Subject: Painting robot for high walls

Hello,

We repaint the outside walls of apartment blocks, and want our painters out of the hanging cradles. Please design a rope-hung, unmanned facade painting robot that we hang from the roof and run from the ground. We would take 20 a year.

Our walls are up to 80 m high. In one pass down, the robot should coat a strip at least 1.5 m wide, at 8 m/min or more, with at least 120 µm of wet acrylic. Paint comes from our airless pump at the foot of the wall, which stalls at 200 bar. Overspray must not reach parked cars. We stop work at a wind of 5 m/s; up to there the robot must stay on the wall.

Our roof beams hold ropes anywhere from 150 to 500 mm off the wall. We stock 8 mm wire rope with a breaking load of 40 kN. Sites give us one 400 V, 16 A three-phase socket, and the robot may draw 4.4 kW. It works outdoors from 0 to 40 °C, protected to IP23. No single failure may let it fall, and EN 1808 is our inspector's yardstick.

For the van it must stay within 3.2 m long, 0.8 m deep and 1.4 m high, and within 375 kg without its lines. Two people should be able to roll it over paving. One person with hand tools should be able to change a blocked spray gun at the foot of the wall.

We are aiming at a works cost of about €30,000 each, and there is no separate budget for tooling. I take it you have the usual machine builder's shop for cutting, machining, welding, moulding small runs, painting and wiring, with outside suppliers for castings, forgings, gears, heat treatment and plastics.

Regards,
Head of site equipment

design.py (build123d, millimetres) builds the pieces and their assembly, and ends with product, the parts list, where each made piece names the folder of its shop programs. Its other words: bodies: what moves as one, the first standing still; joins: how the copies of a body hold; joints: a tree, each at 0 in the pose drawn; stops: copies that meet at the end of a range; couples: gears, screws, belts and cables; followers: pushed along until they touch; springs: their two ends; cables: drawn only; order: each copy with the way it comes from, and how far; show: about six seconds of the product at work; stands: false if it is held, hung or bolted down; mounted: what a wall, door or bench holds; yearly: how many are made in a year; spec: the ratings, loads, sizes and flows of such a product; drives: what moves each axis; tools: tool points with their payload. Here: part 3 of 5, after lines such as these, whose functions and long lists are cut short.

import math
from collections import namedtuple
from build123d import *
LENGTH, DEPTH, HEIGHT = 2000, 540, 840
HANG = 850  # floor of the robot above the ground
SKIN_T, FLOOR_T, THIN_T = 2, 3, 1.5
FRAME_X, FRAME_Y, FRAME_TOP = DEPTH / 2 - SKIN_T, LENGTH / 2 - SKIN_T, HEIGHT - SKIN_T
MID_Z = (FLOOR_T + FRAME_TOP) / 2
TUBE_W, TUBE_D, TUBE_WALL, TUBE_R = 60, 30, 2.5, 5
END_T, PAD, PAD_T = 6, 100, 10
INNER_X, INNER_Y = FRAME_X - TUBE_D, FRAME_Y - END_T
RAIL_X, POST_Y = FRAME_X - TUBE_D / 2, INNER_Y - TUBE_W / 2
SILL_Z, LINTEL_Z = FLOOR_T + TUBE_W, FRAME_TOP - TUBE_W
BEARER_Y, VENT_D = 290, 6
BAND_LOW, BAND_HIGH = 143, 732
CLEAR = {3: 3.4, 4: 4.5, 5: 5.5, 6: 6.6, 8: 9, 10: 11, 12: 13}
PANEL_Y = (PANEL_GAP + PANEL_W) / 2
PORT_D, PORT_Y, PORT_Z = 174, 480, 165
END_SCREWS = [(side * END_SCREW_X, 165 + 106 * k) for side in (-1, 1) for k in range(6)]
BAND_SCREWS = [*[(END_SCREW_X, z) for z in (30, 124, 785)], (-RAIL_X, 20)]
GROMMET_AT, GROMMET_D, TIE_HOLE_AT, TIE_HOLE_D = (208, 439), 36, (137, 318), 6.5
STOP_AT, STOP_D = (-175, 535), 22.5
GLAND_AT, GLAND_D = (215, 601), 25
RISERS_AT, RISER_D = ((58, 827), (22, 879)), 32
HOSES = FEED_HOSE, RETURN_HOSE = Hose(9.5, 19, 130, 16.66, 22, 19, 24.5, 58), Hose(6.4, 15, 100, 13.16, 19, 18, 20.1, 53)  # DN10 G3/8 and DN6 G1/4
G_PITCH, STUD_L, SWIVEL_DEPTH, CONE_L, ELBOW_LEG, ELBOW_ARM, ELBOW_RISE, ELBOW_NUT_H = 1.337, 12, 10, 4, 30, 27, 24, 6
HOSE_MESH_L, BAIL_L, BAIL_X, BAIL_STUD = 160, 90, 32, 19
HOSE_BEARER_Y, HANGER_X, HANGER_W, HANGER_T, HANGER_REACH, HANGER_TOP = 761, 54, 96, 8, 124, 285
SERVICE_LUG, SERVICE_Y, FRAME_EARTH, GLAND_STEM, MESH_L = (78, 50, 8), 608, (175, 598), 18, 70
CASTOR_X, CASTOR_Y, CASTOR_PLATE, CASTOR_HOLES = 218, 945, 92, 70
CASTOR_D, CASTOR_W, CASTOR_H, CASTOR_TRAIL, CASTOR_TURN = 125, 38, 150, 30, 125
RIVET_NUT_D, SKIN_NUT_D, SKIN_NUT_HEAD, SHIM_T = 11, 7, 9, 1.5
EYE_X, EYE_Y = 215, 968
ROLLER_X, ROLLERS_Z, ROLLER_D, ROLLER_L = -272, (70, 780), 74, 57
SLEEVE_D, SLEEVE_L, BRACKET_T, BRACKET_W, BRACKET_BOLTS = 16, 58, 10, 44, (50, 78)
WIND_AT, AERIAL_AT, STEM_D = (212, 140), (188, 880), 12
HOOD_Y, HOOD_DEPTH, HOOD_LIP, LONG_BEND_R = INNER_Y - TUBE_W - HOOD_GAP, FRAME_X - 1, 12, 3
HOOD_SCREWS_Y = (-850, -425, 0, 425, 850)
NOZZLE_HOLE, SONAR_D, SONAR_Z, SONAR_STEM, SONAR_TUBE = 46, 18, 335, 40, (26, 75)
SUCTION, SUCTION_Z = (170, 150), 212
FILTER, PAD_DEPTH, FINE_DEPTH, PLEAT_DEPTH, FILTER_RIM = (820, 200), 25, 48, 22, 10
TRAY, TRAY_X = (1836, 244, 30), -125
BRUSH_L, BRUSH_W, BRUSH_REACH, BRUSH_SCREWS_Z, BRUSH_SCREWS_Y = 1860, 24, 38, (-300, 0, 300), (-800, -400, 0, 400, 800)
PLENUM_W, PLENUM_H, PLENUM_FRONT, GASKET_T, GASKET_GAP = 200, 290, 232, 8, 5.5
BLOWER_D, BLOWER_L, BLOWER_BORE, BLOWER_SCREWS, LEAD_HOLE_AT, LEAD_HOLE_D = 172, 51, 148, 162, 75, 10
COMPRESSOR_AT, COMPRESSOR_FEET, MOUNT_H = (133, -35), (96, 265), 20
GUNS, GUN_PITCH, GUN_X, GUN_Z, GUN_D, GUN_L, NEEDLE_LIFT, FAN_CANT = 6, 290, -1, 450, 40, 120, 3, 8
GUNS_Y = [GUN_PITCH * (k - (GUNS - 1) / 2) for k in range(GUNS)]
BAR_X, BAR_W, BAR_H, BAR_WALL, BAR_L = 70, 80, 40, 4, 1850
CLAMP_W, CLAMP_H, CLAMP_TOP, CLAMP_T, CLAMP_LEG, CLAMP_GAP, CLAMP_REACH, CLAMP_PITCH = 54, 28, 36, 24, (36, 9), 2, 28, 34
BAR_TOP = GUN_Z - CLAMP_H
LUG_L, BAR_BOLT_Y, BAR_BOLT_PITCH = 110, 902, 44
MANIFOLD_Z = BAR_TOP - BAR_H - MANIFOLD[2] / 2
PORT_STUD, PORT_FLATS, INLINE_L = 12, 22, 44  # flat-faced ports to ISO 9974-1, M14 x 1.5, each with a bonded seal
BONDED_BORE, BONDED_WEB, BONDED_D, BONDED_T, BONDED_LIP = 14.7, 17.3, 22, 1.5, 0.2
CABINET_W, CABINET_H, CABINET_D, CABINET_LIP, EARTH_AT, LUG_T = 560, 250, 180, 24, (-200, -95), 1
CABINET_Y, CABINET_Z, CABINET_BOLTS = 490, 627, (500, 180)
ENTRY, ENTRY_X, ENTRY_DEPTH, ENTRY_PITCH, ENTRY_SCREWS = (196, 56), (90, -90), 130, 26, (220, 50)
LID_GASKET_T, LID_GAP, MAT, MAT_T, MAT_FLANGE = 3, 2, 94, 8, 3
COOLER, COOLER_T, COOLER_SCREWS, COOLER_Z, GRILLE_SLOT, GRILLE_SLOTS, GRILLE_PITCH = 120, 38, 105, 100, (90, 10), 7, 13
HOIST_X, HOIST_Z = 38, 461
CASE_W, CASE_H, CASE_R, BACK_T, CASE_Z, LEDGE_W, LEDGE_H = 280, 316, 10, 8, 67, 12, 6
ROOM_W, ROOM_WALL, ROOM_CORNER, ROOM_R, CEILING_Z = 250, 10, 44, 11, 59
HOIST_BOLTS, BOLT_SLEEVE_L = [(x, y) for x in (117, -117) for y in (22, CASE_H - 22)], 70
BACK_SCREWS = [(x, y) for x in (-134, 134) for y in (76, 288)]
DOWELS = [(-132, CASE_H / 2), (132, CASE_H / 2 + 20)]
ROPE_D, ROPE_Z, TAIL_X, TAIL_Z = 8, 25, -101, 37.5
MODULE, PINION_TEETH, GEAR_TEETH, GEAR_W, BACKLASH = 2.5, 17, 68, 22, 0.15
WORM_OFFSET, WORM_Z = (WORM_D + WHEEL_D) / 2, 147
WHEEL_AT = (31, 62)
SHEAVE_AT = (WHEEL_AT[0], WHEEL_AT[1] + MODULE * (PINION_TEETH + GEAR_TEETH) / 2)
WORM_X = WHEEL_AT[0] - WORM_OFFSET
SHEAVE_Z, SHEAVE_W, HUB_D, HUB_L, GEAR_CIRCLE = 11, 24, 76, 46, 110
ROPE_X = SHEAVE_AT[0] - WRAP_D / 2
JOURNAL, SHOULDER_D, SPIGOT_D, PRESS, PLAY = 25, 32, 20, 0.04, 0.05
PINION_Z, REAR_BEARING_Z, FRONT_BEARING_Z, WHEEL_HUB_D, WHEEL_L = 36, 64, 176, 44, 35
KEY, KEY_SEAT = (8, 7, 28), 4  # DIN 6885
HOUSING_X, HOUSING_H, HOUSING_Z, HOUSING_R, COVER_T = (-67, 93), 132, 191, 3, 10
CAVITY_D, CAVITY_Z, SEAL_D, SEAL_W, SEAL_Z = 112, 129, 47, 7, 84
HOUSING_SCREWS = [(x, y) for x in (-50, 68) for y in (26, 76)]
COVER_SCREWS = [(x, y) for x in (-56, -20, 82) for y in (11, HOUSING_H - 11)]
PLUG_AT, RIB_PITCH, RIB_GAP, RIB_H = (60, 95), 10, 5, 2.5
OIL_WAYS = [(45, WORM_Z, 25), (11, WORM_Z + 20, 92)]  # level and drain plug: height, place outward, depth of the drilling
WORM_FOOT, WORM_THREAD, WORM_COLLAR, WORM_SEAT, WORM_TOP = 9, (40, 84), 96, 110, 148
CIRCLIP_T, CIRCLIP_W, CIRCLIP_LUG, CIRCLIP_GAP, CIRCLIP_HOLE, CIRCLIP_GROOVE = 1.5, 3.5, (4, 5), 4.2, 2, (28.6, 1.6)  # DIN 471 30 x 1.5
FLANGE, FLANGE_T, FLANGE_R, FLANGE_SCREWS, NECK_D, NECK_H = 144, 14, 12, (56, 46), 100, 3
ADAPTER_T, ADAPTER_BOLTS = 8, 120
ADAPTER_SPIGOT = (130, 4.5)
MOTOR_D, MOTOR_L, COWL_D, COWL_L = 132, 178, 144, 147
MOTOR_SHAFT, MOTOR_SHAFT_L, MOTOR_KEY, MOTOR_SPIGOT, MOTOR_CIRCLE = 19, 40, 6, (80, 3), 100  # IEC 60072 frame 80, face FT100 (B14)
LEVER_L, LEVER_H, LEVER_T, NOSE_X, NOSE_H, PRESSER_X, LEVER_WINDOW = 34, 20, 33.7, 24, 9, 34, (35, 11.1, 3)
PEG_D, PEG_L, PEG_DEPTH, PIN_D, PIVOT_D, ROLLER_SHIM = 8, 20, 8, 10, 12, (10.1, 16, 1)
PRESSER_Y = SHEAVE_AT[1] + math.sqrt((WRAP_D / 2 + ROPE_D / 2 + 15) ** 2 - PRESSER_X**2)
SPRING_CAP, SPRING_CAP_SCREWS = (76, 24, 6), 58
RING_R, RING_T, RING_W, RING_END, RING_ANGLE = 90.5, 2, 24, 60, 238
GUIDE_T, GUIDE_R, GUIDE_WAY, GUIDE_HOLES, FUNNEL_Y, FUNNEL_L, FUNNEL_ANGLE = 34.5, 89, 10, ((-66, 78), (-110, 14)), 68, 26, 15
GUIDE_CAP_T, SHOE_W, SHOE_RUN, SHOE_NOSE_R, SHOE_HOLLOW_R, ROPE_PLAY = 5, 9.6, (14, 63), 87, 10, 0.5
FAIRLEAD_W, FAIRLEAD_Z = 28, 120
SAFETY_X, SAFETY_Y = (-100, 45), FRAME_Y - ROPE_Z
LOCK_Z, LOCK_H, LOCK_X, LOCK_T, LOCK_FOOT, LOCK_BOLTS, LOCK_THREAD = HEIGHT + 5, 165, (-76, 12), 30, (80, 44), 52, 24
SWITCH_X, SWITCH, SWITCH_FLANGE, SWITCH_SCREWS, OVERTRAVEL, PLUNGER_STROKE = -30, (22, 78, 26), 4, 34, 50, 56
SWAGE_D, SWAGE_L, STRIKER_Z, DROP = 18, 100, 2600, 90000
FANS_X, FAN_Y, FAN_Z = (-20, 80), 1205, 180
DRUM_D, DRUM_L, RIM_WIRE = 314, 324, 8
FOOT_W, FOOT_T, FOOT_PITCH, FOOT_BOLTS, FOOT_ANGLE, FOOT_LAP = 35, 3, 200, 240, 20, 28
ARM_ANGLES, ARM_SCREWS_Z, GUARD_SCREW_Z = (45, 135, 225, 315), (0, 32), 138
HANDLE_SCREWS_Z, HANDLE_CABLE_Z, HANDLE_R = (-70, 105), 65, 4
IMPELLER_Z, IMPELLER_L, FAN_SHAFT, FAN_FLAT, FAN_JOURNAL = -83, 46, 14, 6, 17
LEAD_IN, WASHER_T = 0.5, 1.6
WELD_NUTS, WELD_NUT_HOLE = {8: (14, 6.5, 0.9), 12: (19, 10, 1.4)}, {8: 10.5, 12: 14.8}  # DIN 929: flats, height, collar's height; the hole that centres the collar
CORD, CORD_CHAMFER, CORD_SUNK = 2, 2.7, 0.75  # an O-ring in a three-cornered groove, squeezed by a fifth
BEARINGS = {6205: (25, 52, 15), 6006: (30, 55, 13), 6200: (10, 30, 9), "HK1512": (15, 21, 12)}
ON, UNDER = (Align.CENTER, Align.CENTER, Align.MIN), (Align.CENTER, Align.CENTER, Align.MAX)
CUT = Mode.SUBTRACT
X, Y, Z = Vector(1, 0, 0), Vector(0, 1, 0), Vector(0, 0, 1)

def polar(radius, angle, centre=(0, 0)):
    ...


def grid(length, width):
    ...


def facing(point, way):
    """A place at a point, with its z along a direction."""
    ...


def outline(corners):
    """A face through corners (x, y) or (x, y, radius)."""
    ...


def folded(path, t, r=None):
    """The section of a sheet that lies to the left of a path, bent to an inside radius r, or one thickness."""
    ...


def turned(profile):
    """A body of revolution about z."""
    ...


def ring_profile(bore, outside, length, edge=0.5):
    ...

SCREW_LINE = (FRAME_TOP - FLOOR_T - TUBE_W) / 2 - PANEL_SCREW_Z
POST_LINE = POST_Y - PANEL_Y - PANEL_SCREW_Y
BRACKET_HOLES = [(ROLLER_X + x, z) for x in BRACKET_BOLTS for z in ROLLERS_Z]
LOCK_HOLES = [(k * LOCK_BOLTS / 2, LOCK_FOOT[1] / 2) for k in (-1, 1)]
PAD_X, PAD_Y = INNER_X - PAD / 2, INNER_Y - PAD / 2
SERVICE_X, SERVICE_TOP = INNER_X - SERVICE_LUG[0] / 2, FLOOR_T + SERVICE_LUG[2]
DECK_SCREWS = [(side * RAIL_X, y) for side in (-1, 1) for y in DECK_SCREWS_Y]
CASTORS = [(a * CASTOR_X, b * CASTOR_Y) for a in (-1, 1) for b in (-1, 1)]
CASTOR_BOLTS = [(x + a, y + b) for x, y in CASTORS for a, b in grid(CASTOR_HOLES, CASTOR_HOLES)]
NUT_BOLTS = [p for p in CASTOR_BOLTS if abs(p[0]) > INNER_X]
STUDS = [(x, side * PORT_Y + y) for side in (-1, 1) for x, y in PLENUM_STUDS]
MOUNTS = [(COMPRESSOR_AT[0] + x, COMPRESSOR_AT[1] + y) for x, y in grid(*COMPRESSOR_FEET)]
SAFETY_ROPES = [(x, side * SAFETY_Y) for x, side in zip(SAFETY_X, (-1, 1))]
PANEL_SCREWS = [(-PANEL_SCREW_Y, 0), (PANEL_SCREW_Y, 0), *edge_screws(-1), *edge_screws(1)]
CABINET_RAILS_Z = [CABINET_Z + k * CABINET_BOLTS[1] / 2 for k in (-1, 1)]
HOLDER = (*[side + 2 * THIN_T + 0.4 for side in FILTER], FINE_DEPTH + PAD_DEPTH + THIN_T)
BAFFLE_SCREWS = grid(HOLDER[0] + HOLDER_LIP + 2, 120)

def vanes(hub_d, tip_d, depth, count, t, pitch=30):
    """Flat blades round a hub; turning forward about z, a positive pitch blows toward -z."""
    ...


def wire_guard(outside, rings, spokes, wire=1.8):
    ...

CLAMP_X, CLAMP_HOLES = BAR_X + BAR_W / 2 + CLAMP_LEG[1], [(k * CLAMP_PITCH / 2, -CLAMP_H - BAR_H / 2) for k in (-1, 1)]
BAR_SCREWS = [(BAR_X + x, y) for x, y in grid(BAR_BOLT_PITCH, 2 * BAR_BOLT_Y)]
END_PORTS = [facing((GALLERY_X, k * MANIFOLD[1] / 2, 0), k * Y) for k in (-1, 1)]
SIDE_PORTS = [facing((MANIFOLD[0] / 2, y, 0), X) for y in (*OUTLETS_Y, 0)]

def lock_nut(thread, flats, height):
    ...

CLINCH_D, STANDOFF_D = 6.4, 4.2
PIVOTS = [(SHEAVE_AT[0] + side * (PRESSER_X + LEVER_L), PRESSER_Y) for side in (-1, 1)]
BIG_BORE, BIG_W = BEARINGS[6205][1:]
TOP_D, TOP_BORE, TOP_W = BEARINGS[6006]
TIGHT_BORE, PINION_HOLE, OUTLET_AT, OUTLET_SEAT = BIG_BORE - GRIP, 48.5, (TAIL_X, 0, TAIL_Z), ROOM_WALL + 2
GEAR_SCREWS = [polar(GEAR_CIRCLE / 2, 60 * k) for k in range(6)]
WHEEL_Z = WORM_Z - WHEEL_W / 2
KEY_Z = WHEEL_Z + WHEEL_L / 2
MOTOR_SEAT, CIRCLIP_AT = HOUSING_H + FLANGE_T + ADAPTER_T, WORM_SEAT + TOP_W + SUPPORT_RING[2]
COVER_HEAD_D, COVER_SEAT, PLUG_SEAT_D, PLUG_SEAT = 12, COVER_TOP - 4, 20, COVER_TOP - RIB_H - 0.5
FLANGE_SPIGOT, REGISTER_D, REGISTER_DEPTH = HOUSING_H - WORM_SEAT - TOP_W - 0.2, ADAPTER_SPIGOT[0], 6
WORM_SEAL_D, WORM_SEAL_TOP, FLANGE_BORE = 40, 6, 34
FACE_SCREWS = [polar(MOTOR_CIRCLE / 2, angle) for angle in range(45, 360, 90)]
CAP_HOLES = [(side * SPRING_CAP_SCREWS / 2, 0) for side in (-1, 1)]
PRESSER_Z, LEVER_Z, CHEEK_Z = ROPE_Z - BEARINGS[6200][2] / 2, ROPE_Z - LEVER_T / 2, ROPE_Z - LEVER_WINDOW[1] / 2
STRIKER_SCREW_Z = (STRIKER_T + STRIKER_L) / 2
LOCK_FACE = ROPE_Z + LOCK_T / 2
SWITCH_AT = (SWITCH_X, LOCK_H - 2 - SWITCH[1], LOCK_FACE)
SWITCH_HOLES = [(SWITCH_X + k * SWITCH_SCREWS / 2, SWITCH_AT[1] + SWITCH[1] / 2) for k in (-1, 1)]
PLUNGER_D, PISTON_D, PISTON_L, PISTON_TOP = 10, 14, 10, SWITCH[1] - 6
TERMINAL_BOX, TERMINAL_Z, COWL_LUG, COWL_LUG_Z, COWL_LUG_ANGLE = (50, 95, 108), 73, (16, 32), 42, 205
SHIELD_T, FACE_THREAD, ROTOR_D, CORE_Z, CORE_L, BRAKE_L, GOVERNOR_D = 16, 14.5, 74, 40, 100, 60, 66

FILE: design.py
def make_motor_rotor():
    top, shoulder = MOTOR_L + COWL_L - 24, SHIELD_T + 0.2
    with BuildPart() as rotor:
        add(turned([(0, -MOTOR_SHAFT_L), (MOTOR_SHAFT / 2 - 0.01, -MOTOR_SHAFT_L, 0.7), (MOTOR_SHAFT / 2 - 0.01, -3), (10, -3), (10, shoulder), (14, shoulder), (14, CORE_Z),
                    (ROTOR_D / 2, CORE_Z), (ROTOR_D / 2, CORE_Z + CORE_L), (14, CORE_Z + CORE_L), (14, MOTOR_L - shoulder), (10, MOTOR_L - shoulder), (10, MOTOR_L + 0.3),
                    (39, MOTOR_L + 0.3), (39, MOTOR_L + 7), (7, MOTOR_L + 7), (7, top - 24), (18, top - 24), (18, top), (0, top)]))
        with Locations((0, 0, -MOTOR_SHAFT_L + 1)):
            Box(MOTOR_SHAFT / 2 + 2.5, MOTOR_KEY - 0.04, 32, align=(Align.MIN, Align.CENTER, Align.MIN))  # key
        with Locations((0, 0, CORE_Z - 20)):
            with PolarLocations(0, 3):
                Cylinder(GOVERNOR_D / 2 - 0.5, 16, arc_size=90, align=Align.MIN)  # flyweight shoes
        with Locations((0, 0, top)):
            with PolarLocations(38, 7):
                Box(44, 2.5, 24, align=UNDER)  # cooling fan
    return rotor.part


def make_governor_drum():
    """The rotor's shoes rub in it above working speed, so that the robot sinks steadily when the brake is released by hand."""
    return turned([(GOVERNOR_D / 2, SHIELD_T), (GOVERNOR_D / 2 + 5, SHIELD_T), (GOVERNOR_D / 2 + 5, CORE_Z - 2), (GOVERNOR_D / 2, CORE_Z - 2)])


def make_motor_brake():
    with BuildPart() as brake:
        add(turned([(41, MOTOR_L), (51.5, MOTOR_L), (51.5, MOTOR_L + BRAKE_L, 1), (15, MOTOR_L + BRAKE_L), (15, MOTOR_L + 7.3), (41, MOTOR_L + 7.3)]))
        with Locations(facing((48, 0, MOTOR_L + BRAKE_L - 7), X)):  # hand release
            Cylinder(4, 40, align=ON)
            with Locations((0, 0, 38)):
                Cylinder(8, 20, align=ON)
    return brake.part


def make_motor_encoder():
    return turned([(7.1, MOTOR_L + BRAKE_L), (29, MOTOR_L + BRAKE_L), (29, MOTOR_L + BRAKE_L + 34, 2), (7.1, MOTOR_L + BRAKE_L + 34)])


def make_motor_cowl():
    r, top = COWL_D / 2, MOTOR_L + COWL_L
    with BuildPart() as cowl:
        add(turned([(r - 8, MOTOR_L), (r, MOTOR_L), (r, top - 18), (r - 1.5, top - 18), (r - 1.5, top - 12), (r + 1.5, top - 12), (r + 1.5, top, 3), (0, top), (0, top - 1.5),
                    (r - 3, top - 1.5), (r - 3, top - 19.5), (r - 1.5, top - 19.5), (r - 1.5, MOTOR_L + 1.5), (r - 8, MOTOR_L + 1.5)]))
        with Locations((0, 0, top - 15)):
            with PolarLocations(r, 8):
                Box(16, 36, 5, mode=CUT)  # air slots under the rain cap
        with Locations((0, 0, MOTOR_L)):
            with PolarLocations(r - 3.7, 18):
                Box(3.2, 16, 4, mode=CUT)  # the air leaves down the motor's body
        with Locations(facing((r, 0, MOTOR_L + BRAKE_L - 7), X)):
            Hole(6, 6)
        with Locations(*[facing((*polar(r - 1, angle), MOTOR_L + 16), (*polar(1, angle), 0)) for angle in range(45, 360, 90)]):
            Cone(4, 2.5, 2.2, align=ON)  # screw heads
        with BuildSketch(Plane.XZ.rotated((0, 0, COWL_LUG_ANGLE))):  # lifting lug
            with Locations((r - 1 + COWL_LUG[0] / 2, MOTOR_L + COWL_LUG_Z)):
                RectangleRounded(*COWL_LUG, 0.5)
                SlotOverall(COWL_LUG[1] - 10, COWL_LUG[0] - 8, rotation=90, mode=CUT)
        extrude(amount=THIN_T, both=True)
    return cowl.part


# ---------------------------------------------------------------- ventilator

DRUM_R, DRUM_IN = DRUM_D / 2, DRUM_D / 2 - THIN_T
radial = lambda angle, z, radius=DRUM_R: facing((*polar(radius, angle), z), (*polar(1, angle), 0))
ARM_SCREWS = [(angle, z) for angle in ARM_ANGLES for z in ARM_SCREWS_Z]
GUARD_SCREWS = [(angle, side * GUARD_SCREW_Z) for side in (1, -1) for angle in ARM_ANGLES]
DRUM_HOLES = [(angle, z, CLEAR[5]) for angle, z in ARM_SCREWS + GUARD_SCREWS + [(0, z) for z in HANDLE_SCREWS_Z]] + [(0, HANDLE_CABLE_Z, LEAD_HOLE_D)]
FOOT_BASE = FRAME_Y - FAN_Y
FOOT_NUT_HOLES = [(FOOT_BASE, k * FOOT_BOLTS / 2, 0) for k in (-1, 1)]


def make_fan_drum():
    with BuildPart() as drum:
        Cylinder(DRUM_R, DRUM_L)
        Hole(DRUM_IN)
        for angle, z, d in DRUM_HOLES:
            with Locations(radial(angle, z)):
                Hole(d / 2, 4)
    return drum.part


def make_drum_rim():
    with BuildPart() as rim:
        Torus(DRUM_R + RIM_WIRE / 2, RIM_WIRE / 2)
    return rim.part


def make_fan_foot():
    touch = polar(DRUM_R, 90 + FOOT_ANGLE)
    tip, knee = (polar(k * FOOT_LAP / 2, FOOT_ANGLE, touch) for k in (1, -1))
    half = [(FOOT_BASE + FOOT_T, knee[1]), knee, tip]
    with BuildPart() as foot:
        with BuildSketch():
            add(folded([(x, -y) for x, y in half[::-1]] + half, FOOT_T))
        extrude(amount=FOOT_W / 2, both=True)
        with Locations(*[facing(point, X) for point in FOOT_NUT_HOLES]):
            Hole(WELD_NUT_HOLE[8] / 2, 2 * FOOT_T)
    return foot.part


def make_fan_motor():
    with BuildPart() as motor:
        with Locations((0, 0, sum(ARM_SCREWS_Z) / 2)):
            with PolarLocations(0, 4, ARM_ANGLES[0]):
                Box(DRUM_R, 3, 46, align=(Align.MIN, Align.CENTER, Align.CENTER))
            with PolarLocations(DRUM_IN, 4, ARM_ANGLES[0]):
                Box(24, 16, 46)
        Cylinder(DRUM_IN, DRUM_L, mode=Mode.INTERSECT)
        add(turned([(0, -30), (56, -30, 6), (56, 96), (40, 122), (0, 122)]))
        with Locations((0, 0, 40)):
            Cylinder(26.4, 80, mode=CUT)
        Hole(FAN_JOURNAL / 2 + 0.03, 40)
        with Locations(*[radial(angle, z) for angle, z in ARM_SCREWS]):
            Hole(5 / 2, 14)
    return motor.part


def make_fan_rotor():
    tip, shoulder, seat = IMPELLER_Z + 0.5, IMPELLER_Z + IMPELLER_L, (FAN_SHAFT - PLAY) / 2
    with BuildPart() as rotor:
        add(turned([(0, tip + 18), (3, tip + 18), (3, tip), (seat, tip, 0.7), (seat, shoulder), (FAN_JOURNAL / 2, shoulder), (FAN_JOURNAL / 2, 0.2), (26, 0.2), (26, 79.8), (0, 79.8)]))
        with Locations((FAN_FLAT - PLAY, 0, shoulder)):
            Box(FAN_SHAFT, FAN_SHAFT, IMPELLER_L, align=(Align.MIN, Align.CENTER, Align.MAX), mode=CUT)
    return rotor.part


def make_impeller():
    """Left-handed: it blows away from the wall, and so presses the robot onto it."""
    blades = vanes(90, DRUM_D - 14, IMPELLER_L, 5, 2, -30)
    with BuildPart() as impeller:
        with Locations((0, 0, IMPELLER_Z + IMPELLER_L / 2)):
            add(blades)
        with BuildSketch(Plane.XY.offset(IMPELLER_Z)):
            Circle(FAN_SHAFT / 2)
            with Locations((FAN_FLAT, 0)):
                Rectangle(FAN_SHAFT, FAN_SHAFT, align=(Align.MIN, Align.CENTER), mode=CUT)
        extrude(amount=IMPELLER_L, mode=CUT)
    return impeller.part


def make_fan_guard():
    wires = wire_guard(2 * DRUM_IN - 3, 16, 8, 1.2)
    with BuildPart() as guard:
        with BuildSketch(Plane.XY.offset(GUARD_SCREW_Z + 7)):
            add(wires)
        extrude(amount=2)
        with Locations((0, 0, GUARD_SCREW_Z + 1)):
            with PolarLocations(DRUM_IN, 4, ARM_ANGLES[0]):
                Box(14, 14, 16)
        Cylinder(DRUM_IN, DRUM_L, mode=Mode.INTERSECT)
        with Locations(*[radial(angle, GUARD_SCREW_Z) for angle in ARM_ANGLES]):
            Hole(5 / 2, 10)
    return guard.part


def make_fan_handle():
    """Carrying handle with the switch box at its outer end."""
    low, high = HANDLE_SCREWS_Z
    with BuildPart() as box:
        with BuildSketch(Plane.YZ.offset(DRUM_R - 5)):
            with Locations((0, high - 25)):
                RectangleRounded(52, 84, 18)
        extrude(amount=43)
        fillet(box.edges().group_by(Axis.X)[-1], 2 * HANDLE_R)
    with BuildPart() as handle:
        with BuildSketch(Plane.XZ):
            add(outline([(DRUM_R - 5, low - 12), (DRUM_R + 46, low - 12, 16), (DRUM_R + 46, 60), (DRUM_R + 30, 60), (DRUM_R + 30, low + 12, 8), (DRUM_R - 5, low + 12)]))
        extrude(amount=11, both=True)
        fillet(handle.faces().filter_by(Axis.Y).edges(), HANDLE_R)
        add(box.part)
        with Locations(radial(0, high, DRUM_R + 38)):  # toggle switch
            Cylinder(6, 4, align=ON)
            Cone(2, 2.8, 18, rotation=(0, 15, 0), align=ON)
        with Locations((DRUM_R + 15, 0, high - 67)):  # blanked gland
            Cylinder(9, 12, align=UNDER)
        Cylinder(DRUM_R, DRUM_L, mode=CUT)
        with Locations(*[radial(0, z) for z in HANDLE_SCREWS_Z]):
            Hole(5 / 2, 13)
        with Locations(radial(0, HANDLE_CABLE_Z)):
            Hole(8, 3)
    return handle.part


# ---------------------------------------------------------------- rollers, castors and fittings

ROLLER = ring_profile(SLEEVE_D + 0.3, ROLLER_D, ROLLER_L, 1.5)
ROLLER_SLEEVE = ring_profile(10.5, SLEEVE_D, SLEEVE_L)


def make_wall_roller():
    return turned(ROLLER)


def make_roller_sleeve():
    return turned(ROLLER_SLEEVE)


def make_roller_bracket():
    with BuildPart() as bracket:
        with BuildSketch():
            with Locations((BRACKET_BOLTS[1] / 2 - 2, 0)):
                RectangleRounded(BRACKET_BOLTS[1] + 32, BRACKET_W, 8)
        extrude(amount=BRACKET_T / 2, both=True)
        Hole(10 / 2)
        with Locations(*[(x, 0) for x in BRACKET_BOLTS]):
            Hole(CLEAR[6] / 2)
    return bracket.part


CASTOR_AXLE, FORK_W, PEDAL_ANGLE = (-CASTOR_TRAIL, 0, CASTOR_D / 2 - CASTOR_H), CASTOR_W + 14, -35


def make_castor_plate():
    with BuildPart() as plate:
        with BuildSketch():
            RectangleRounded(CASTOR_PLATE, CASTOR_PLATE, 8)
        extrude(amount=-3)
        with GridLocations(CASTOR_HOLES, CASTOR_HOLES, 2, 2):
            Hole(CLEAR[8] / 2)
        add(turned([(0, -3), (26, -3), (31, -10), (6, -10), (6, -18.4), (10, -18.4), (8, -21), (0, -21)]))  # ball race and king pin
    return plate.part


def make_castor_fork():
    with BuildPart() as fork:
        with BuildSketch(Plane.XZ):
            add(outline([(30, -15.2), (-34, -15.2), (-CASTOR_TRAIL - 16, CASTOR_AXLE[2] - 14, 12), (-CASTOR_TRAIL + 10, CASTOR_AXLE[2] - 14, 12), (30, -30)]))
        extrude(amount=FORK_W / 2, both=True)
        with Locations((0, 0, -18.2)):
            Box(200, FORK_W - 6, 100, align=UNDER, mode=CUT)
        add(turned([(6.1, -10.2), (31, -10.2), (33, -15.2), (6.1, -15.2)]))
        Hole(6.1)
        with Locations(facing(CASTOR_AXLE, Y)):
            Cylinder(5, FORK_W + 24)
            with Locations((0, 0, FORK_W / 2 + 3.5), (0, 0, -FORK_W / 2 - 7)):
                Cylinder(9, 7)
        with BuildSketch(Plane.XZ.offset(FORK_W / 2)):  # side brake for wheel and swivel, rocked by the foot
            with Locations((CASTOR_AXLE[0], CASTOR_AXLE[2])):
                SlotOverall(116, 20, rotation=PEDAL_ANGLE)
        extrude(amount=3.5)
        with Locations(*[(x, -FORK_W / 2 - 12, z) for x, z in (polar(k * 42, PEDAL_ANGLE, CASTOR_AXLE[::2]) for k in (-1, 1))]):
            Box(26, 20, 3, rotation=(0, -PEDAL_ANGLE, 0))
    return fork.part

def make_castor_wheel():
    with BuildPart() as wheel:
        with Locations(facing(CASTOR_AXLE, Y)):
            Cylinder(CASTOR_D / 2, CASTOR_W)
        fillet(wheel.edges().filter_by(GeomType.CIRCLE), 7)
        with Locations(facing(CASTOR_AXLE, Y)):
            with Locations((0, 0, -CASTOR_W / 2), (0, 0, CASTOR_W / 2)):
                Cylinder(CASTOR_D / 2 - 16, 16, mode=CUT)
            Cylinder(11, FORK_W - 6.4)
            Hole(5.1)
    return wheel.part


def make_eye_bolt():
    """DIN 580 M10."""
    with BuildPart() as eye:
        Cylinder(12.5, 8, align=ON)
        Cylinder(5, 17, align=UNDER)
        with Locations((0, 0, 22)):
            Torus(17.5, 5, rotation=(90, 0, 0))
    return eye.part


def make_rivet_nut():
    """As set, with its neck folded behind the wall."""
    r, collar = RIVET_NUT_D / 2, -TUBE_WALL - 2
    return turned([(4.5, 1.5), (7.5, 1.5), (7.5, 0), (r, 0), (r, -TUBE_WALL), (7.4, -TUBE_WALL, 0.6), (7.4, collar, 0.6), (r, collar), (r, -13), (4, -13), (4, -5), (4.5, -5)])


def make_skin_nut(wall=TUBE_WALL):
    """A countersunk rivet nut as set, flush with the tube."""
    r, collar = SKIN_NUT_D / 2, -wall - 1.5
    return turned([(2.9, 0), (SKIN_NUT_HEAD / 2, 0), (r, r - SKIN_NUT_HEAD / 2), (r, -wall), (4.7, -wall), (4.7, collar), (r, collar),
                   (r, -11), (2.5, -11), (2.5, -5), (2.9, -5)])


def make_grommet(hole, bore, t, lip):
    r, rim, wall = hole / 2, hole / 2 + lip, (hole - bore) / 2
    return turned([(bore / 2, -0.75 * wall, wall / 4), (rim, -0.75 * wall, wall / 4), (rim, 0), (r, 0), (r, t), (rim, t), (rim, t + wall, wall / 2), (bore / 2, t + wall, wall / 4)])


def make_anemometer_body():
    return turned([(0, -14), (STEM_D / 2, -14), (STEM_D / 2, 0), (22, 0), (22, 6), (14, 14), (14, 60), (3, 60), (3, 76.4), (6, 76.4), (6, 79), (0, 79)])


def make_anemometer_cups():
    with BuildPart() as cup:
        Sphere(21)
        Sphere(19.5, mode=CUT)
        split(bisect_by=Plane.XZ)
    with BuildPart() as rotor:
        Cylinder(12, 16)
        with PolarLocations(0, 3):
            with Locations((0, -2)):
                Box(50, 4, 5, align=(Align.MIN, Align.CENTER, Align.CENTER))
        with PolarLocations(69.8, 3):
            add(cup.part)
        Hole(3.04)
    return rotor.part


def make_aerial():
    return turned([(0, -14), (STEM_D / 2, -14), (STEM_D / 2, 0), (11, 0), (11, 12), (3.5, 36), (3, 270, 1), (0, 270)])


def make_stop_button():
    """Mushroom head for a 22.5 mm panel hole, IEC 60947-5-1."""
    return turned([(0, -42), (11, -42), (11, 0), (15, 0), (15, 12), (10, 12), (10, 20), (20, 20), (20, 32, 5), (0, 32)])


def make_supply_gland():
    """A gland with a pliant sleeve of wire mesh, which tightens on the cable as the cable pulls."""
    return turned([(7.2, -GLAND_STEM), (GLAND_D / 2, -GLAND_STEM), (GLAND_D / 2, 0), (16, 0), (16, 26, 4), (10, 26), (8.2, 26 + MESH_L), (7.2, 26 + MESH_L)])


def make_hose_grip(hose):
    """Its open mesh is laced shut round the hose, under the ferrule; its wire bail is swaged into a stud beside the elbow."""
    mesh, shank = hose.d / 2 + 0.2, 0.4 * BAIL_L
    with BuildPart() as grip:
        add(turned([(mesh, -BAIL_L - HOSE_MESH_L), (mesh + 1, -BAIL_L - HOSE_MESH_L), (mesh + 1, -BAIL_L - 20), (mesh + 5, -BAIL_L - 10), (mesh + 5, -BAIL_L), (mesh, -BAIL_L)]))
        with BuildSketch(Plane((mesh + 2.5, 0, -BAIL_L)), Plane((BAIL_X, 0, -shank))):
            Circle(2)
        loft()
        with Locations((BAIL_X, 0)):
            Cylinder(8 / 2, BAIL_STUD, align=ON)
        with BuildSketch(Plane((BAIL_X, 0, 0))):
            RegularPolygon(FLATS[8] / 2, 6, major_radius=False, rotation=30)
        extrude(amount=-shank)
    return grip.part


def make_earth_lug():
    with BuildPart() as lug:
        Cylinder(6, LUG_T, align=ON)
        Box(12, 6, LUG_T, align=(Align.MIN, Align.CENTER, Align.MIN))
        with Locations((16, 0, 2.8)):
            Cylinder(2.8, 10, rotation=(0, 90, 0))
        Hole(6.4 / 2)
    return lug.part


def make_supply_plug():
    """IEC 60309, five poles, 16 A."""
    return turned([(0, 0), (28, 0), (28, 36), (36, 36), (36, 48), (31, 48), (28, 110), (15, 140), (0, 140)])


# ---------------------------------------------------------------- standard parts

CAP_HEAD, BUTTON_HEAD, FLATS = {5: 8.5, 6: 10, 8: 13, 10: 16, 12: 18}, {4: 7.6, 5: 9.5, 6: 10.5}, {4: 7, 5: 8, 6: 10, 8: 13, 10: 16}
NUT_H = {4: (3.2, 5), 6: (5.2, 7), 8: (6.8, 9.2)}


def make_screw(standard, d, length):
    shank = [(0, -length), (d / 2, -length, min(0.12 * d, 0.6))]
    with BuildPart() as screw:
        if standard == "ISO4762":
            top = d
            add(turned([*shank, (d / 2, 0), (CAP_HEAD[d] / 2, 0), (CAP_HEAD[d] / 2, d, d / 12), (0, d)]))
        elif standard == "ISO10642":
            top = 0
            add(turned([*shank, (d / 2, -0.62 * d), (1.12 * d, 0), (0, 0)]))
        elif standard == "ISO4017":
            top = None
            add(turned([*shank, (d / 2, 0), (0, 0)]))
            with BuildSketch():
                RegularPolygon(FLATS[d] / 2, 6, major_radius=False)
            extrude(amount={5: 3.5, 6: 4, 8: 5.3, 10: 6.4}[d])
        else:
            r, top = (BUTTON_HEAD[d] / 2, 0.55 * d) if standard == "ISO7380" else (2.8, 2.4)
            add(turned([*shank, (d / 2, 0), (r, 0), (r, 0.25 * top), (0.8 * r, 0.7 * top), (0.45 * r, top), (0, top)]))
        if top is not None:
            with BuildSketch(Plane.XY.offset(top)):
                RegularPolygon((0.4 if standard == "ISO4762" else 0.3) * d, 6, major_radius=False)
            extrude(amount=-0.4 * d, mode=CUT)
    return screw.part


def make_set_screw(d, length):
    return turned([(0, -length), (d / 2, -length, d / 6), (d / 2, 0), (0.28 * d, 0), (0.28 * d, -0.5 * d), (0, -0.5 * d)])


def make_nut(d):
    """ISO 10511, with a nylon insert."""
    with BuildPart() as nut:
        add(lock_nut(d, FLATS[d], NUT_H[d][0]))
        add(turned([(d / 2, 0), (0.47 * FLATS[d], 0), (0.47 * FLATS[d], NUT_H[d][1], 0.1 * d), (d / 2, NUT_H[d][1])]))
    return nut.part


def make_weld_nut(d):
    """As welded: its projections are melted down, and its collar stands in the plate."""
    flats, height, collar = WELD_NUTS[d]
    with BuildPart() as nut:
        add(lock_nut(d, flats, height))
        Cylinder(WELD_NUT_HOLE[d] / 2 - PLAY, collar, align=UNDER)
        Hole(d / 2)
    return nut.part


def make_circlip():
    """It thins toward its lugs, which lie on -y."""
    inner, (width, height) = CIRCLIP_GROOVE[0] / 2, CIRCLIP_LUG
    across = (CIRCLIP_GAP + width) / 2
    with BuildPart() as clip:
        with BuildSketch():
            with Locations((0, 0.2 * CIRCLIP_W)):
                Circle(inner + 0.8 * CIRCLIP_W)
            Rectangle(CIRCLIP_GAP + 2 * width, inner + 2 * height, align=(Align.CENTER, Align.MAX))
            Circle(inner + height, mode=Mode.INTERSECT)
            Circle(inner, mode=CUT)
            Rectangle(CIRCLIP_GAP, inner + 2 * height, align=(Align.CENTER, Align.MAX), mode=CUT)
            with Locations(*[(side * across, -inner - height / 2) for side in (-1, 1)]):
                Circle(CIRCLIP_HOLE / 2, mode=CUT)
        extrude(amount=CIRCLIP_T)
    return clip.part


def make_ring(bore, outside, length):
    with BuildPart() as ring:
        Cylinder(outside / 2, length, align=ON)
        if bore:
            Hole(bore / 2)
    return ring.part


def make_dowel(d, length):
    return turned([(0, 0), (d / 2, 0, d / 10), (d / 2, length, d / 10), (0, length)])


def make_bearing_ring(number, outer):
    bore, outside, width = BEARINGS[number]
    race = bore + 0.32 * (outside - bore)
    return turned([(race / 2 + 0.25, 0), (outside / 2, 0, 0.3), (outside / 2, width, 0.3), (race / 2 + 0.25, width)]) if outer else make_ring(bore, race, width)


def make_sealed_outer_ring(number):
    """With its seals, which lie a little under its faces."""
    _, outside, width = BEARINGS[number]
    with BuildPart() as ring:
        add(make_bearing_ring(number, True))
        with Locations((0, 0, 0), (0, 0, width)):
            Cylinder(0.45 * outside, 1, mode=CUT)
    return ring.part


def make_shaft_seal(shaft, outside):
    """DIN 3760 A, its lip toward +z."""
    return turned([(shaft / 2 + 1, 0), (outside / 2, 0, 0.5), (outside / 2, SEAL_W), (outside / 2 - 1.5, SEAL_W), (outside / 2 - 1.5, 2), (shaft / 2 + 2.5, 2),
                   (shaft / 2 + 2.5, 6), (shaft / 2, 6), (shaft / 2, 5)])


def make_o_ring(bore):
    with BuildPart() as ring:
        Torus((bore + CORD) / 2, CORD / 2)
    return ring.part


def make_clinch_nut():
    return turned([(2.5, -0.9), (CLINCH_D / 2, -0.9), (CLINCH_D / 2, 0), (4.35, 0), (4.35, 2), (2.5, 2)])


def make_oil_plug():
    with BuildPart() as plug:
        Cylinder(5, 8, align=UNDER)
        Cylinder(8.5, 2, align=ON)
        with BuildSketch():
            RegularPolygon(6.5, 6, major_radius=False)
        extrude(amount=8)
    return plug.part


# ---------------------------------------------------------------- where each copy stands

SIDES, ENDS = (-1, 1), (0, 1)
robot = Pos(0, 0, HANG)
at = lambda x, y, z, way=Z: robot * facing((x, y, z), way)
axes = lambda origin, x_dir, z_dir: Location(Plane(origin=origin, x_dir=x_dir, z_dir=z_dir))
square = lambda origin, x_dir=X, z_dir=Z: robot * axes(origin, x_dir, z_dir)
inside = lambda frames, *places: [frame * place for frame in frames for place in places]
over = lambda points, z, way=Z: [facing((x, y, z), way) for x, y in points]

hoists = [square((HOIST_X, s * FRAME_Y, HOIST_Z), -s * X, s * Y) for s in SIDES]
sheaves = inside(hoists, Pos(*SHEAVE_AT) * Rot(0, 0, 180 / GEAR_TEETH))
shafts = inside(hoists, Pos(*WHEEL_AT) * Rot(0, 0, 90))
worms = inside(hoists, axes((WORM_X, 0, WORM_Z), X, Y))
motors = inside(worms, Pos(0, 0, MOTOR_SEAT))
guides = inside(hoists, Pos(*SHEAVE_AT, BACK_T))
pressers = inside(hoists, *[Pos(SHEAVE_AT[0] + s * PRESSER_X, PRESSER_Y) for s in SIDES])
levers = inside(hoists, *[axes((SHEAVE_AT[0] + s * PRESSER_X, PRESSER_Y, ROPE_Z), s * X, s * Z) for s in SIDES])
spring_caps = inside(hoists, axes((SHEAVE_AT[0], CASE_H, ROPE_Z), X, Y))
big_bearings = [place for e in ENDS for place in (*inside([sheaves[e]], Pos(0, 0, SHEAVE_Z), Pos(0, 0, SHEAVE_Z + HUB_L - BIG_W)),
                                                  *inside([shafts[e]], Pos(0, 0, REAR_BEARING_Z), Pos(0, 0, FRONT_BEARING_Z)))]
locks = [square((x, s * FRAME_Y, LOCK_Z), s * X, -s * Y) for x, s in zip(SAFETY_X, SIDES)]
outlet_blocks = [square((x, y, FLOOR_T), -s * X) for (x, y), s in zip(SAFETY_ROPES, SIDES)]
switches = inside(locks, Pos(SWITCH_AT))
fans = [square((FANS_X[e], s * FAN_Y, FAN_Z), s * Y, X) for e, s in enumerate(SIDES)]
foot_bolts = lambda x, way: inside(fans, *[facing((x, y, z), way) for z, y in grid(FOOT_PITCH, FOOT_BOLTS)])
panels = [square((FRAME_X, s * PANEL_Y, MID_Z), Y, X) for s in SIDES]
stiffeners = [square((DEPTH / 2 + THIN_T / 2, s * PANEL_Y, MID_Z), s * Y, s * X) for s in SIDES]
cabinets = [square((TUBE_D, s * CABINET_Y, CABINET_Z), Y, X) for s in (1, -1)]
cooler = cabinets[0] * axes((CABINET_W / 2 - THIN_T, 0, COOLER_Z), Y, -X)
earths = inside(cabinets, Pos(*EARTH_AT), axes((*EARTH_AT, CABINET_D + LID_GAP + THIN_T), X, -Z))
grilles = [cabinets[0] * axes((s * CABINET_W / 2, 0, COOLER_Z), Y, s * X) for s in SIDES]
entries = [cabinets[k] * axes((ENTRY_X[k], THIN_T - CABINET_H / 2, ENTRY_DEPTH), X, Y) for k in ENDS]
filters = [square((-THIN_T, s * PORT_Y, SUCTION_Z), -Y, -X) for s in SIDES]
blowers = [square((PLENUM_FRONT - THIN_T, s * PORT_Y, PORT_Z), Y, -X) for s in SIDES]
ports = [square((PLENUM_FRONT, s * PORT_Y, PORT_Z), Y, X) for s in SIDES]
brushes = [square((-FRAME_X, s * (POST_Y - POST_LINE), MID_Z), s * Z, -X) for s in SIDES] + [square((-FRAME_X, 0, FLOOR_T + TUBE_W / 2 + SCREW_LINE), -Y, -X)]
guns = [square((GUN_X, y, GUN_Z), Y, X) for y in GUNS_Y]
clamps = [square((CLAMP_X, y, GUN_Z), Y, X) for y in GUNS_Y]
manifold = square((BAR_X, 0, MANIFOLD_Z))
paint_ports = inside([manifold], *END_PORTS, *SIDE_PORTS)
fittings = inside(paint_ports, Pos(0, 0, BONDED_T))
axles = [at(ROLLER_X, s * (FRAME_Y + BRACKET_T), z, s * Y) for s in SIDES for z in ROLLERS_Z]
castors = [square((x, y, 0)) * Rot(0, 0, CASTOR_TURN) for x, y in CASTORS]
ROPES = [(HOIST_X - s * ROPE_X, s * (FRAME_Y + ROPE_Z)) for s in SIDES]
FAIRLEAD_AT = (TAIL_X, FAIRLEAD_Z - HOIST_Z, TAIL_Z)
PLUG_Y, COUPLING_RUN = 860, 260
elbows = [square((x, y, HANGER_TOP)) for x, y in RISERS_AT]
# The four ends of each line: the long hose's on the ground and under the elbow, the short hose's on the elbow and at the manifold
hose_ends = [[axes((x - COUPLING_RUN, y, hose.ferrule / 2), Y, X), elbow * facing((0, 0, SWIVEL_DEPTH - ELBOW_LEG), -Z),
              elbow * facing((0, SWIVEL_DEPTH - ELBOW_ARM, ELBOW_RISE), -Y), fitting * Pos(0, 0, 8 + INLINE_L + STUD_L - SWIVEL_DEPTH)]
             for hose, (x, y), elbow, fitting in zip(HOSES, RISERS_AT, elbows, fittings[1::-1])]
MOTOR_PARTS = ("Hoist motor frame", "Hoist motor stator", "Hoist motor rotor", "Centrifugal brake drum", "Hoist brake", "Hoist encoder", "Hoist motor cowl")

PLACES = {
    "Rope eye": [square((x, y, STRIKER_Z)) for x, y in ROPES + SAFETY_ROPES],
    "Striker": [square((x, y, STRIKER_Z)) for x, y in SAFETY_ROPES],
    "Striker screw with thread lock": [at(x + SWAGE_D / 2 + 12, y, STRIKER_Z + STRIKER_SCREW_Z, X) for x, y in SAFETY_ROPES],
    "Supply plug": [facing((GLAND_AT[0] + 30, PLUG_Y, 36), -Y)],
    "Hose coupling": hose_ends[0],
    "Return coupling": hose_ends[1],
    "End plate": [square((0, y, 0), X, -Y) for y in (-INNER_Y, FRAME_Y)],
    "Front sill": [square((RAIL_X, 0, FLOOR_T + TUBE_W / 2))],
    "Rear sill": [square((-RAIL_X, 0, FLOOR_T + TUBE_W / 2), -X)],
    "Front lintel": [square((RAIL_X, 0, LINTEL_Z + TUBE_W / 2), X, -Z)],
    "Rear lintel": [square((-RAIL_X, 0, LINTEL_Z + TUBE_W / 2), -X, -Z)],
    "Front post": [square((RAIL_X, s * POST_Y, MID_Z), X, -s * Y) for s in SIDES],
    "Rear post": [square((-RAIL_X, s * POST_Y, MID_Z), -X, -s * Y) for s in SIDES],
    "Mullion": [square((RAIL_X, 0, MID_Z), X, Y)],
    "Bearer": [square((0, s * BEARER_Y, z + TUBE_W / 2), Y) for z in (FLOOR_T, LINTEL_Z) for s in SIDES] + [square((0, HOSE_BEARER_Y, FLOOR_T + TUBE_W / 2), -Y)],
    "Hose hanger": [robot],
    "Cabinet rail": [square((TUBE_D / 2, 0, z)) for z in CABINET_RAILS_Z],
    "Corner pad": [square((a * PAD_X, b * PAD_Y, z), a * X, a * b * Z) for z in (FLOOR_T + PAD_T / 2, FRAME_TOP - PAD_T / 2) for a in SIDES for b in SIDES],
    "Bar lug": [square((BAR_X, s * (INNER_Y - LUG_L / 2), BAR_TOP - BAR_H - PAD_T), s * X) for s in SIDES],
    "Service lug": [at(0, 0, FLOOR_T)],
    "Fairlead lug": inside(hoists, axes(FAIRLEAD_AT, -X, Y)),
    "Lock lug": inside(locks, Pos(0, 0, -PAD_T)),
    "Outlet block": outlet_blocks,
    "Rivet nut": [at(x, y, FLOOR_T, -Z) for x, y in NUT_BOLTS],
    "Castor shim": [at(x, y, 0) for x, y in NUT_BOLTS],
    "Floor": [robot],
    "Floor screw with thread lock": [at(x, y, 0, -Z) for x, y in DECK_SCREWS],
    "Roof": [square((0, 0, FRAME_TOP))],
    "Roof screw with thread lock": [at(x, y, HEIGHT) for x, y in DECK_SCREWS],
    "Eye bolt": [square((x, y, HEIGHT)) for x, y in grid(2 * EYE_X, 2 * EYE_Y)],
    "Left panel": panels[:1],
    "Right panel": panels[1:],
    "Upper stiffener": stiffeners,
    "Lower stiffener": stiffeners,
    "Panel screw with thread lock": inside(panels, *over(PANEL_SCREWS[:2], SKIN_T), *over(PANEL_SCREWS[2:], SKIN_T + THIN_T)),
    "Mullion cover": [square((FRAME_X, 0, (BAND_LOW + BAND_HIGH) / 2), Y, X)],
    "Left end skin": [square((0, -FRAME_Y, 0), X, -Y)],
    "Right end skin": [square((0, FRAME_Y, 0), -X, Y)],
    "End skin screw with thread lock": [at(x, s * LENGTH / 2, z, s * Y) for s in SIDES for x, z in END_SCREWS],
    "Band screw with thread lock": [at(x, s * FRAME_Y, z, s * Y) for s in SIDES for x, z in BAND_SCREWS],
    "Grommet": [at(GROMMET_AT[0], s * FRAME_Y, GROMMET_AT[1], s * Y) for s in SIDES],
    "Stop button": [at(STOP_AT[0], LENGTH / 2, STOP_AT[1], Y)],
    "Stop button nut": [at(STOP_AT[0], FRAME_Y, STOP_AT[1], -Y)],
    "Supply gland": [at(*GLAND_AT, 0, -Z)],
    "Gland nut": [at(*GLAND_AT, SERVICE_TOP)],
    "Hose elbow": elbows[:1],
    "Return elbow": elbows[1:],
    "Hose elbow nut": inside(elbows[:1], facing((0, 0, -HANGER_T), -Z)),
    "Return elbow nut": inside(elbows[1:], facing((0, 0, -HANGER_T), -Z)),
    "Hose grip": inside(elbows[:1], Pos(0, 0, -HANGER_T)),
    "Return grip": inside(elbows[1:], Pos(0, 0, -HANGER_T)),
    "Grip nut": inside(elbows, Pos(BAIL_X, 0)),
    "Hose grommet": [at(x, y, 0) for x, y in RISERS_AT],
    "Anemometer body": [at(*WIND_AT, HEIGHT)],
    "Anemometer cups": [square((*WIND_AT, HEIGHT + 68.2)) * Rot(0, 0, 40)],
    "Aerial": [at(*AERIAL_AT, HEIGHT)],
    "Stem nut": [at(*point, FRAME_TOP, -Z) for point in (WIND_AT, AERIAL_AT)],
    "Castor plate": [square((x, y, 0)) for x, y in CASTORS],
    "Castor fork": castors,
    "Castor wheel": castors,
    "Castor bolt with thread lock": [at(x, y, -3, -Z) for x, y in CASTOR_BOLTS],
    "Roller bracket": [square((ROLLER_X, s * (FRAME_Y + BRACKET_T / 2), z), X, -Y) for s in SIDES for z in ROLLERS_Z],
    "Bracket bolt with thread lock": [at(x, s * (FRAME_Y + BRACKET_T), z, s * Y) for s in SIDES for x, z in BRACKET_HOLES],
    "Roller sleeve": axles,
    "Wall roller": inside(axles, Pos(0, 0, (SLEEVE_L - ROLLER_L) / 2)),
    "Roller washer": inside(axles, Pos(0, 0, SLEEVE_L)),
    "Roller bolt with thread lock": inside(axles, Pos(0, 0, SLEEVE_L + 2)),
    "Hoist case": hoists,
    "Back plate": hoists,
    "Case screw with thread lock": inside(hoists, *over(BACK_SCREWS, CASE_Z - LEDGE_H)),
    "Case dowel": inside(hoists, *over(DOWELS, 1)),
    "Hoist bolt with thread lock": inside(hoists, *over(HOIST_BOLTS[1:], CASE_Z)),
    "Bolt sleeve": inside(hoists, *over(HOIST_BOLTS[:1], CASE_Z)),
    "Long hoist bolt with thread lock": inside(hoists, *over(HOIST_BOLTS[:1], CASE_Z + BOLT_SLEEVE_L)),
    "Hoist nut": inside(hoists, *over(HOIST_BOLTS, -END_T, -Z)),
    "Tail guide": guides,
    "Guide cap": guides,
    "Guide screw with thread lock": inside(guides, *over(GUIDE_HOLES, GUIDE_T + GUIDE_CAP_T)),
    "Tail tube": inside(hoists, facing((TAIL_X, ROOM_WALL, TAIL_Z), Y)),
    "Sheave axle": sheaves,
    "Axle spacer": inside(sheaves, Pos(0, 0, SHEAVE_Z + HUB_L)),
    "Sheave spacer": inside(sheaves, Pos(0, 0, SHEAVE_Z + BIG_W)),
    "Sheave": inside(sheaves, Pos(0, 0, SHEAVE_Z)),
    "Sheave gear": inside(sheaves, Pos(0, 0, SHEAVE_Z + SHEAVE_W)),
    "Gear screw with thread lock": inside(sheaves, *over(GEAR_SCREWS, SHEAVE_Z + SHEAVE_W + GEAR_W)),
    "Bearing 6205 inner ring": big_bearings,
    "Bearing 6205 outer ring": big_bearings,
    "Bearing 6006 inner ring": inside(worms, Pos(0, 0, WORM_SEAT)),
    "Bearing 6006 outer ring": inside(worms, Pos(0, 0, WORM_SEAT)),
    "Needle bearing": inside(worms, Pos(0, 0, WORM_FOOT)),
    "Pinion shaft": shafts,
    "Seal sleeve": inside(shafts, Pos(0, 0, REAR_BEARING_Z + BIG_W)),
    "Wheel key": inside(shafts, Pos(JOURNAL / 2 - KEY_SEAT, 0, KEY_Z)),
    "Worm wheel": inside(shafts, Pos(0, 0, WHEEL_Z)),
    "Wheel spacer": inside(shafts, Pos(0, 0, WHEEL_Z + WHEEL_L)),
    "Shaft seal": inside(shafts, Pos(0, 0, SEAL_Z)),
    "Worm": worms,
    "Worm support ring": inside(worms, Pos(0, 0, WORM_SEAT + TOP_W)),
    "Worm circlip": inside(worms, Pos(0, 0, CIRCLIP_AT)),
    "Worm seal": inside(worms, facing((0, 0, HOUSING_H + WORM_SEAL_TOP), -Z)),
    "Gear housing": hoists,
    "Housing screw with thread lock": inside(hoists, *over(HOUSING_SCREWS, CEILING_Z, -Z)),
    "Gear cover": hoists,
    "Cover O-ring": inside(hoists, Pos(*WHEEL_AT, HOUSING_Z - CORD_SUNK)),
    "Flange O-ring": inside(worms, Pos(0, 0, HOUSING_H - CORD_SUNK)),
    "Cover screw with thread lock": inside(hoists, *over(COVER_SCREWS, COVER_SEAT)),
    "Oil plug": inside(hoists, *over([PLUG_AT], PLUG_SEAT)),
    "Drain plug": inside(hoists, *[facing((HOUSING_X[0], y, z), -X) for y, z, _ in OIL_WAYS]),
    "Motor flange": inside(worms, Pos(0, 0, HOUSING_H)),
    "Flange screw with thread lock": inside(worms, *over(grid(*FLANGE_SCREWS), HOUSING_H + FLANGE_T - REGISTER_DEPTH)),
    **{name: motors for name in MOTOR_PARTS},
    "Motor adapter": inside(motors, Pos(0, 0, -ADAPTER_T)),
    "Adapter screw with thread lock": inside(motors, *over(FACE_SCREWS, -ADAPTER_T - ADAPTER_SPIGOT[1], -Z)),
    "Motor screw with thread lock": inside(motors, *over(grid(ADAPTER_BOLTS, ADAPTER_BOLTS), 0)),
    "Pressure lever": levers,
    "Roller pin": pressers,
    "Pivot pin": inside(hoists, *over(PIVOTS, 0)),
    "Pressure roller inner ring": inside(pressers, Pos(0, 0, PRESSER_Z)),
    "Pressure roller outer ring": inside(pressers, Pos(0, 0, PRESSER_Z)),
    "Roller shim": inside(pressers, Pos(0, 0, PRESSER_Z - ROLLER_SHIM[2]), Pos(0, 0, 2 * ROPE_Z - PRESSER_Z)),
    "Spring peg": inside(levers, facing((-NOSE_X, LEVER_H / 2 - PEG_DEPTH, 0), Y)),
    "Lever spring": inside(levers, facing((-NOSE_X, LEVER_H / 2, 0), Y)),
    "Spring cap": spring_caps,
    "Spring cap screw with thread lock": inside(spring_caps, *over(CAP_HOLES, SPRING_CAP[2])),
    "Reeving ring": inside(hoists, Pos(*SHEAVE_AT, BACK_T) * Rot(0, 0, RING_END - 180)),
    "Rope bush": [place for e in ENDS for place in (*inside([hoists[e]], facing((ROPE_X, CASE_H, ROPE_Z), Y), facing(OUTLET_AT, -Y), facing(FAIRLEAD_AT, -Y)),
                                                    outlet_blocks[e] * facing((0, 0, 0), -Z))],
    "Rope tube": inside(outlet_blocks, Pos(0, 0, ROOM_WALL)),
    "Roof grommet": [at(x, y, FRAME_TOP) for x, y in SAFETY_ROPES],
    "Rope lock": locks,
    "Rope lock bolt with thread lock": inside(locks, *over(LOCK_HOLES, -PAD_T, -Z)),
    "Top limit switch": switches,
    "Limit plunger": inside(switches, facing((0, PISTON_TOP, SWITCH[2] / 2), Y)),
    "Switch screw with thread lock": inside(locks, *over(SWITCH_HOLES, LOCK_FACE + SWITCH_FLANGE)),
    **{name: fans for name in ("Fan drum", "Fan motor", "Fan motor rotor", "Impeller", "Fan handle")},
    "Impeller washer": inside(fans, facing((0, 0, IMPELLER_Z), -Z)),
    "Impeller screw with thread lock": inside(fans, facing((0, 0, IMPELLER_Z - WASHER_T), -Z)),
    "Drum rim": inside(fans, *[Pos(0, 0, s * (DRUM_L - RIM_WIRE) / 2) for s in SIDES]),
    "Drum grommet": inside(fans, radial(0, HANDLE_CABLE_Z, DRUM_IN)),
    "Fan foot": inside(fans, *[Pos(0, 0, s * FOOT_PITCH / 2) for s in SIDES]),
    "Fan guard": inside(fans, Rot(0, 0, 0), Rot(180, 0, 0)),
    "Drum screw with thread lock": inside(fans, *[radial(angle, z) for angle, z in ARM_SCREWS + GUARD_SCREWS]),
    "Handle screw with thread lock": inside(fans, *[facing((DRUM_IN - 0.06, 0, z), -X) for z in HANDLE_SCREWS_Z]),
    "Foot bolt with thread lock": foot_bolts(FOOT_BASE - END_T, -X),
    "Foot nut": foot_bolts(FOOT_BASE + FOOT_T, X),
    "Hood": [square((0, 0, SILL_Z), -Y, -X)],
    "Hood cheek": [square((0, y, SILL_Z), Z, -Y) for y in (THIN_T - HOOD_Y, HOOD_Y)],
    "Hood screw with thread lock": [at(-THIN_T, y, z, -X) for z in CABINET_RAILS_Z for y in HOOD_SCREWS_Y],
    "Sill screw with thread lock": [at(-RAIL_X, y, SILL_Z + THIN_T) for y in HOOD_SCREWS_Y],
    "Filter holder": filters,
    "Baffle nut": inside(filters, *over(BAFFLE_SCREWS, HOLDER[2] - THIN_T, -Z)),
    "Fine filter": inside(filters, Pos(0, 0, THIN_T)),
    "Arrestor pad": inside(filters, Pos(0, 0, THIN_T + FINE_DEPTH)),
    "Filter baffle": inside(filters, Pos(0, 0, HOLDER[2])),
    "Baffle screw": inside(filters, *over(BAFFLE_SCREWS, HOLDER[2] + THIN_T)),
    "Drip tray": [square((TRAY_X, 0, SILL_Z + THIN_T), Y)],
    "Side brush": brushes[:2],
    "Sill brush": brushes[2:],
    "Brush screw with thread lock": inside(brushes[:2], *over([(z, 0) for z in BRUSH_SCREWS_Z], 2)) + inside(brushes[2:], *over([(y, 0) for y in BRUSH_SCREWS_Y], 2)),
    "Wall sensor": [at(-THIN_T, y, SONAR_Z, -X) for y in GUNS_Y],
    "Sensor nut": [at(0, y, SONAR_Z, X) for y in GUNS_Y],

    "Plenum": [square((PLENUM_FRONT, s * PORT_Y, FLOOR_T + PLENUM_H / 2), -Y, -X) for s in SIDES],
    "Plenum cheek": [square((PLENUM_FRONT, s * PORT_Y + y, FLOOR_T), Z, -Y) for s in SIDES for y in (THIN_T - PLENUM_W / 2, PLENUM_W / 2)],
    "Plenum gasket": [square((0, s * PORT_Y, FLOOR_T), Y, X) for s in SIDES],
    "Plenum stud": [at(x, y, FLOOR_T + THIN_T, -Z) for x, y in STUDS],
    "Plenum grommet": [at(PLENUM_FRONT - LEAD_HOLE_AT, s * PORT_Y, FLOOR_T + PLENUM_H - THIN_T) for s in SIDES],
    "Port ring": ports,
    "Port guard": ports,
    "Blower frame": blowers,
    "Blower rotor": blowers,
    "Blower screw with thread lock": inside(ports, *over([(s * BLOWER_SCREWS / 2, 0) for s in SIDES], 2)),
    "Compressor": [square((*COMPRESSOR_AT, FLOOR_T + MOUNT_H))],
    "Rubber mount": [at(x, y, FLOOR_T) for x, y in MOUNTS],
    "Floor nut": [at(x, y, 0, -Z) for x, y in STUDS + MOUNTS],
    "Gun bar": [square((BAR_X, 0, BAR_TOP - BAR_H / 2))],
    "Bar washer": [at(x, y, BAR_TOP - BAR_H + BAR_WALL) for x, y in BAR_SCREWS],
    "Bar bolt with thread lock": [at(x, y, BAR_TOP - BAR_H + BAR_WALL + WASHER_T) for x, y in BAR_SCREWS],
    "Gun clamp": clamps,
    "Pinch screw": inside(clamps, facing((CLAMP_W / 2, CLAMP_REACH, -CLAMP_T / 2), X)),
    "Clamp screw": inside(clamps, *over(CLAMP_HOLES, 0)),
    "Clamp nut": inside(clamps, *over(CLAMP_HOLES, -CLAMP_LEG[1])),
    "Gun body": guns,
    "Gun needle": guns,
    "Tip guard": inside(guns, Rot(0, 0, 90 + FAN_CANT)),
    "Manifold": [manifold],
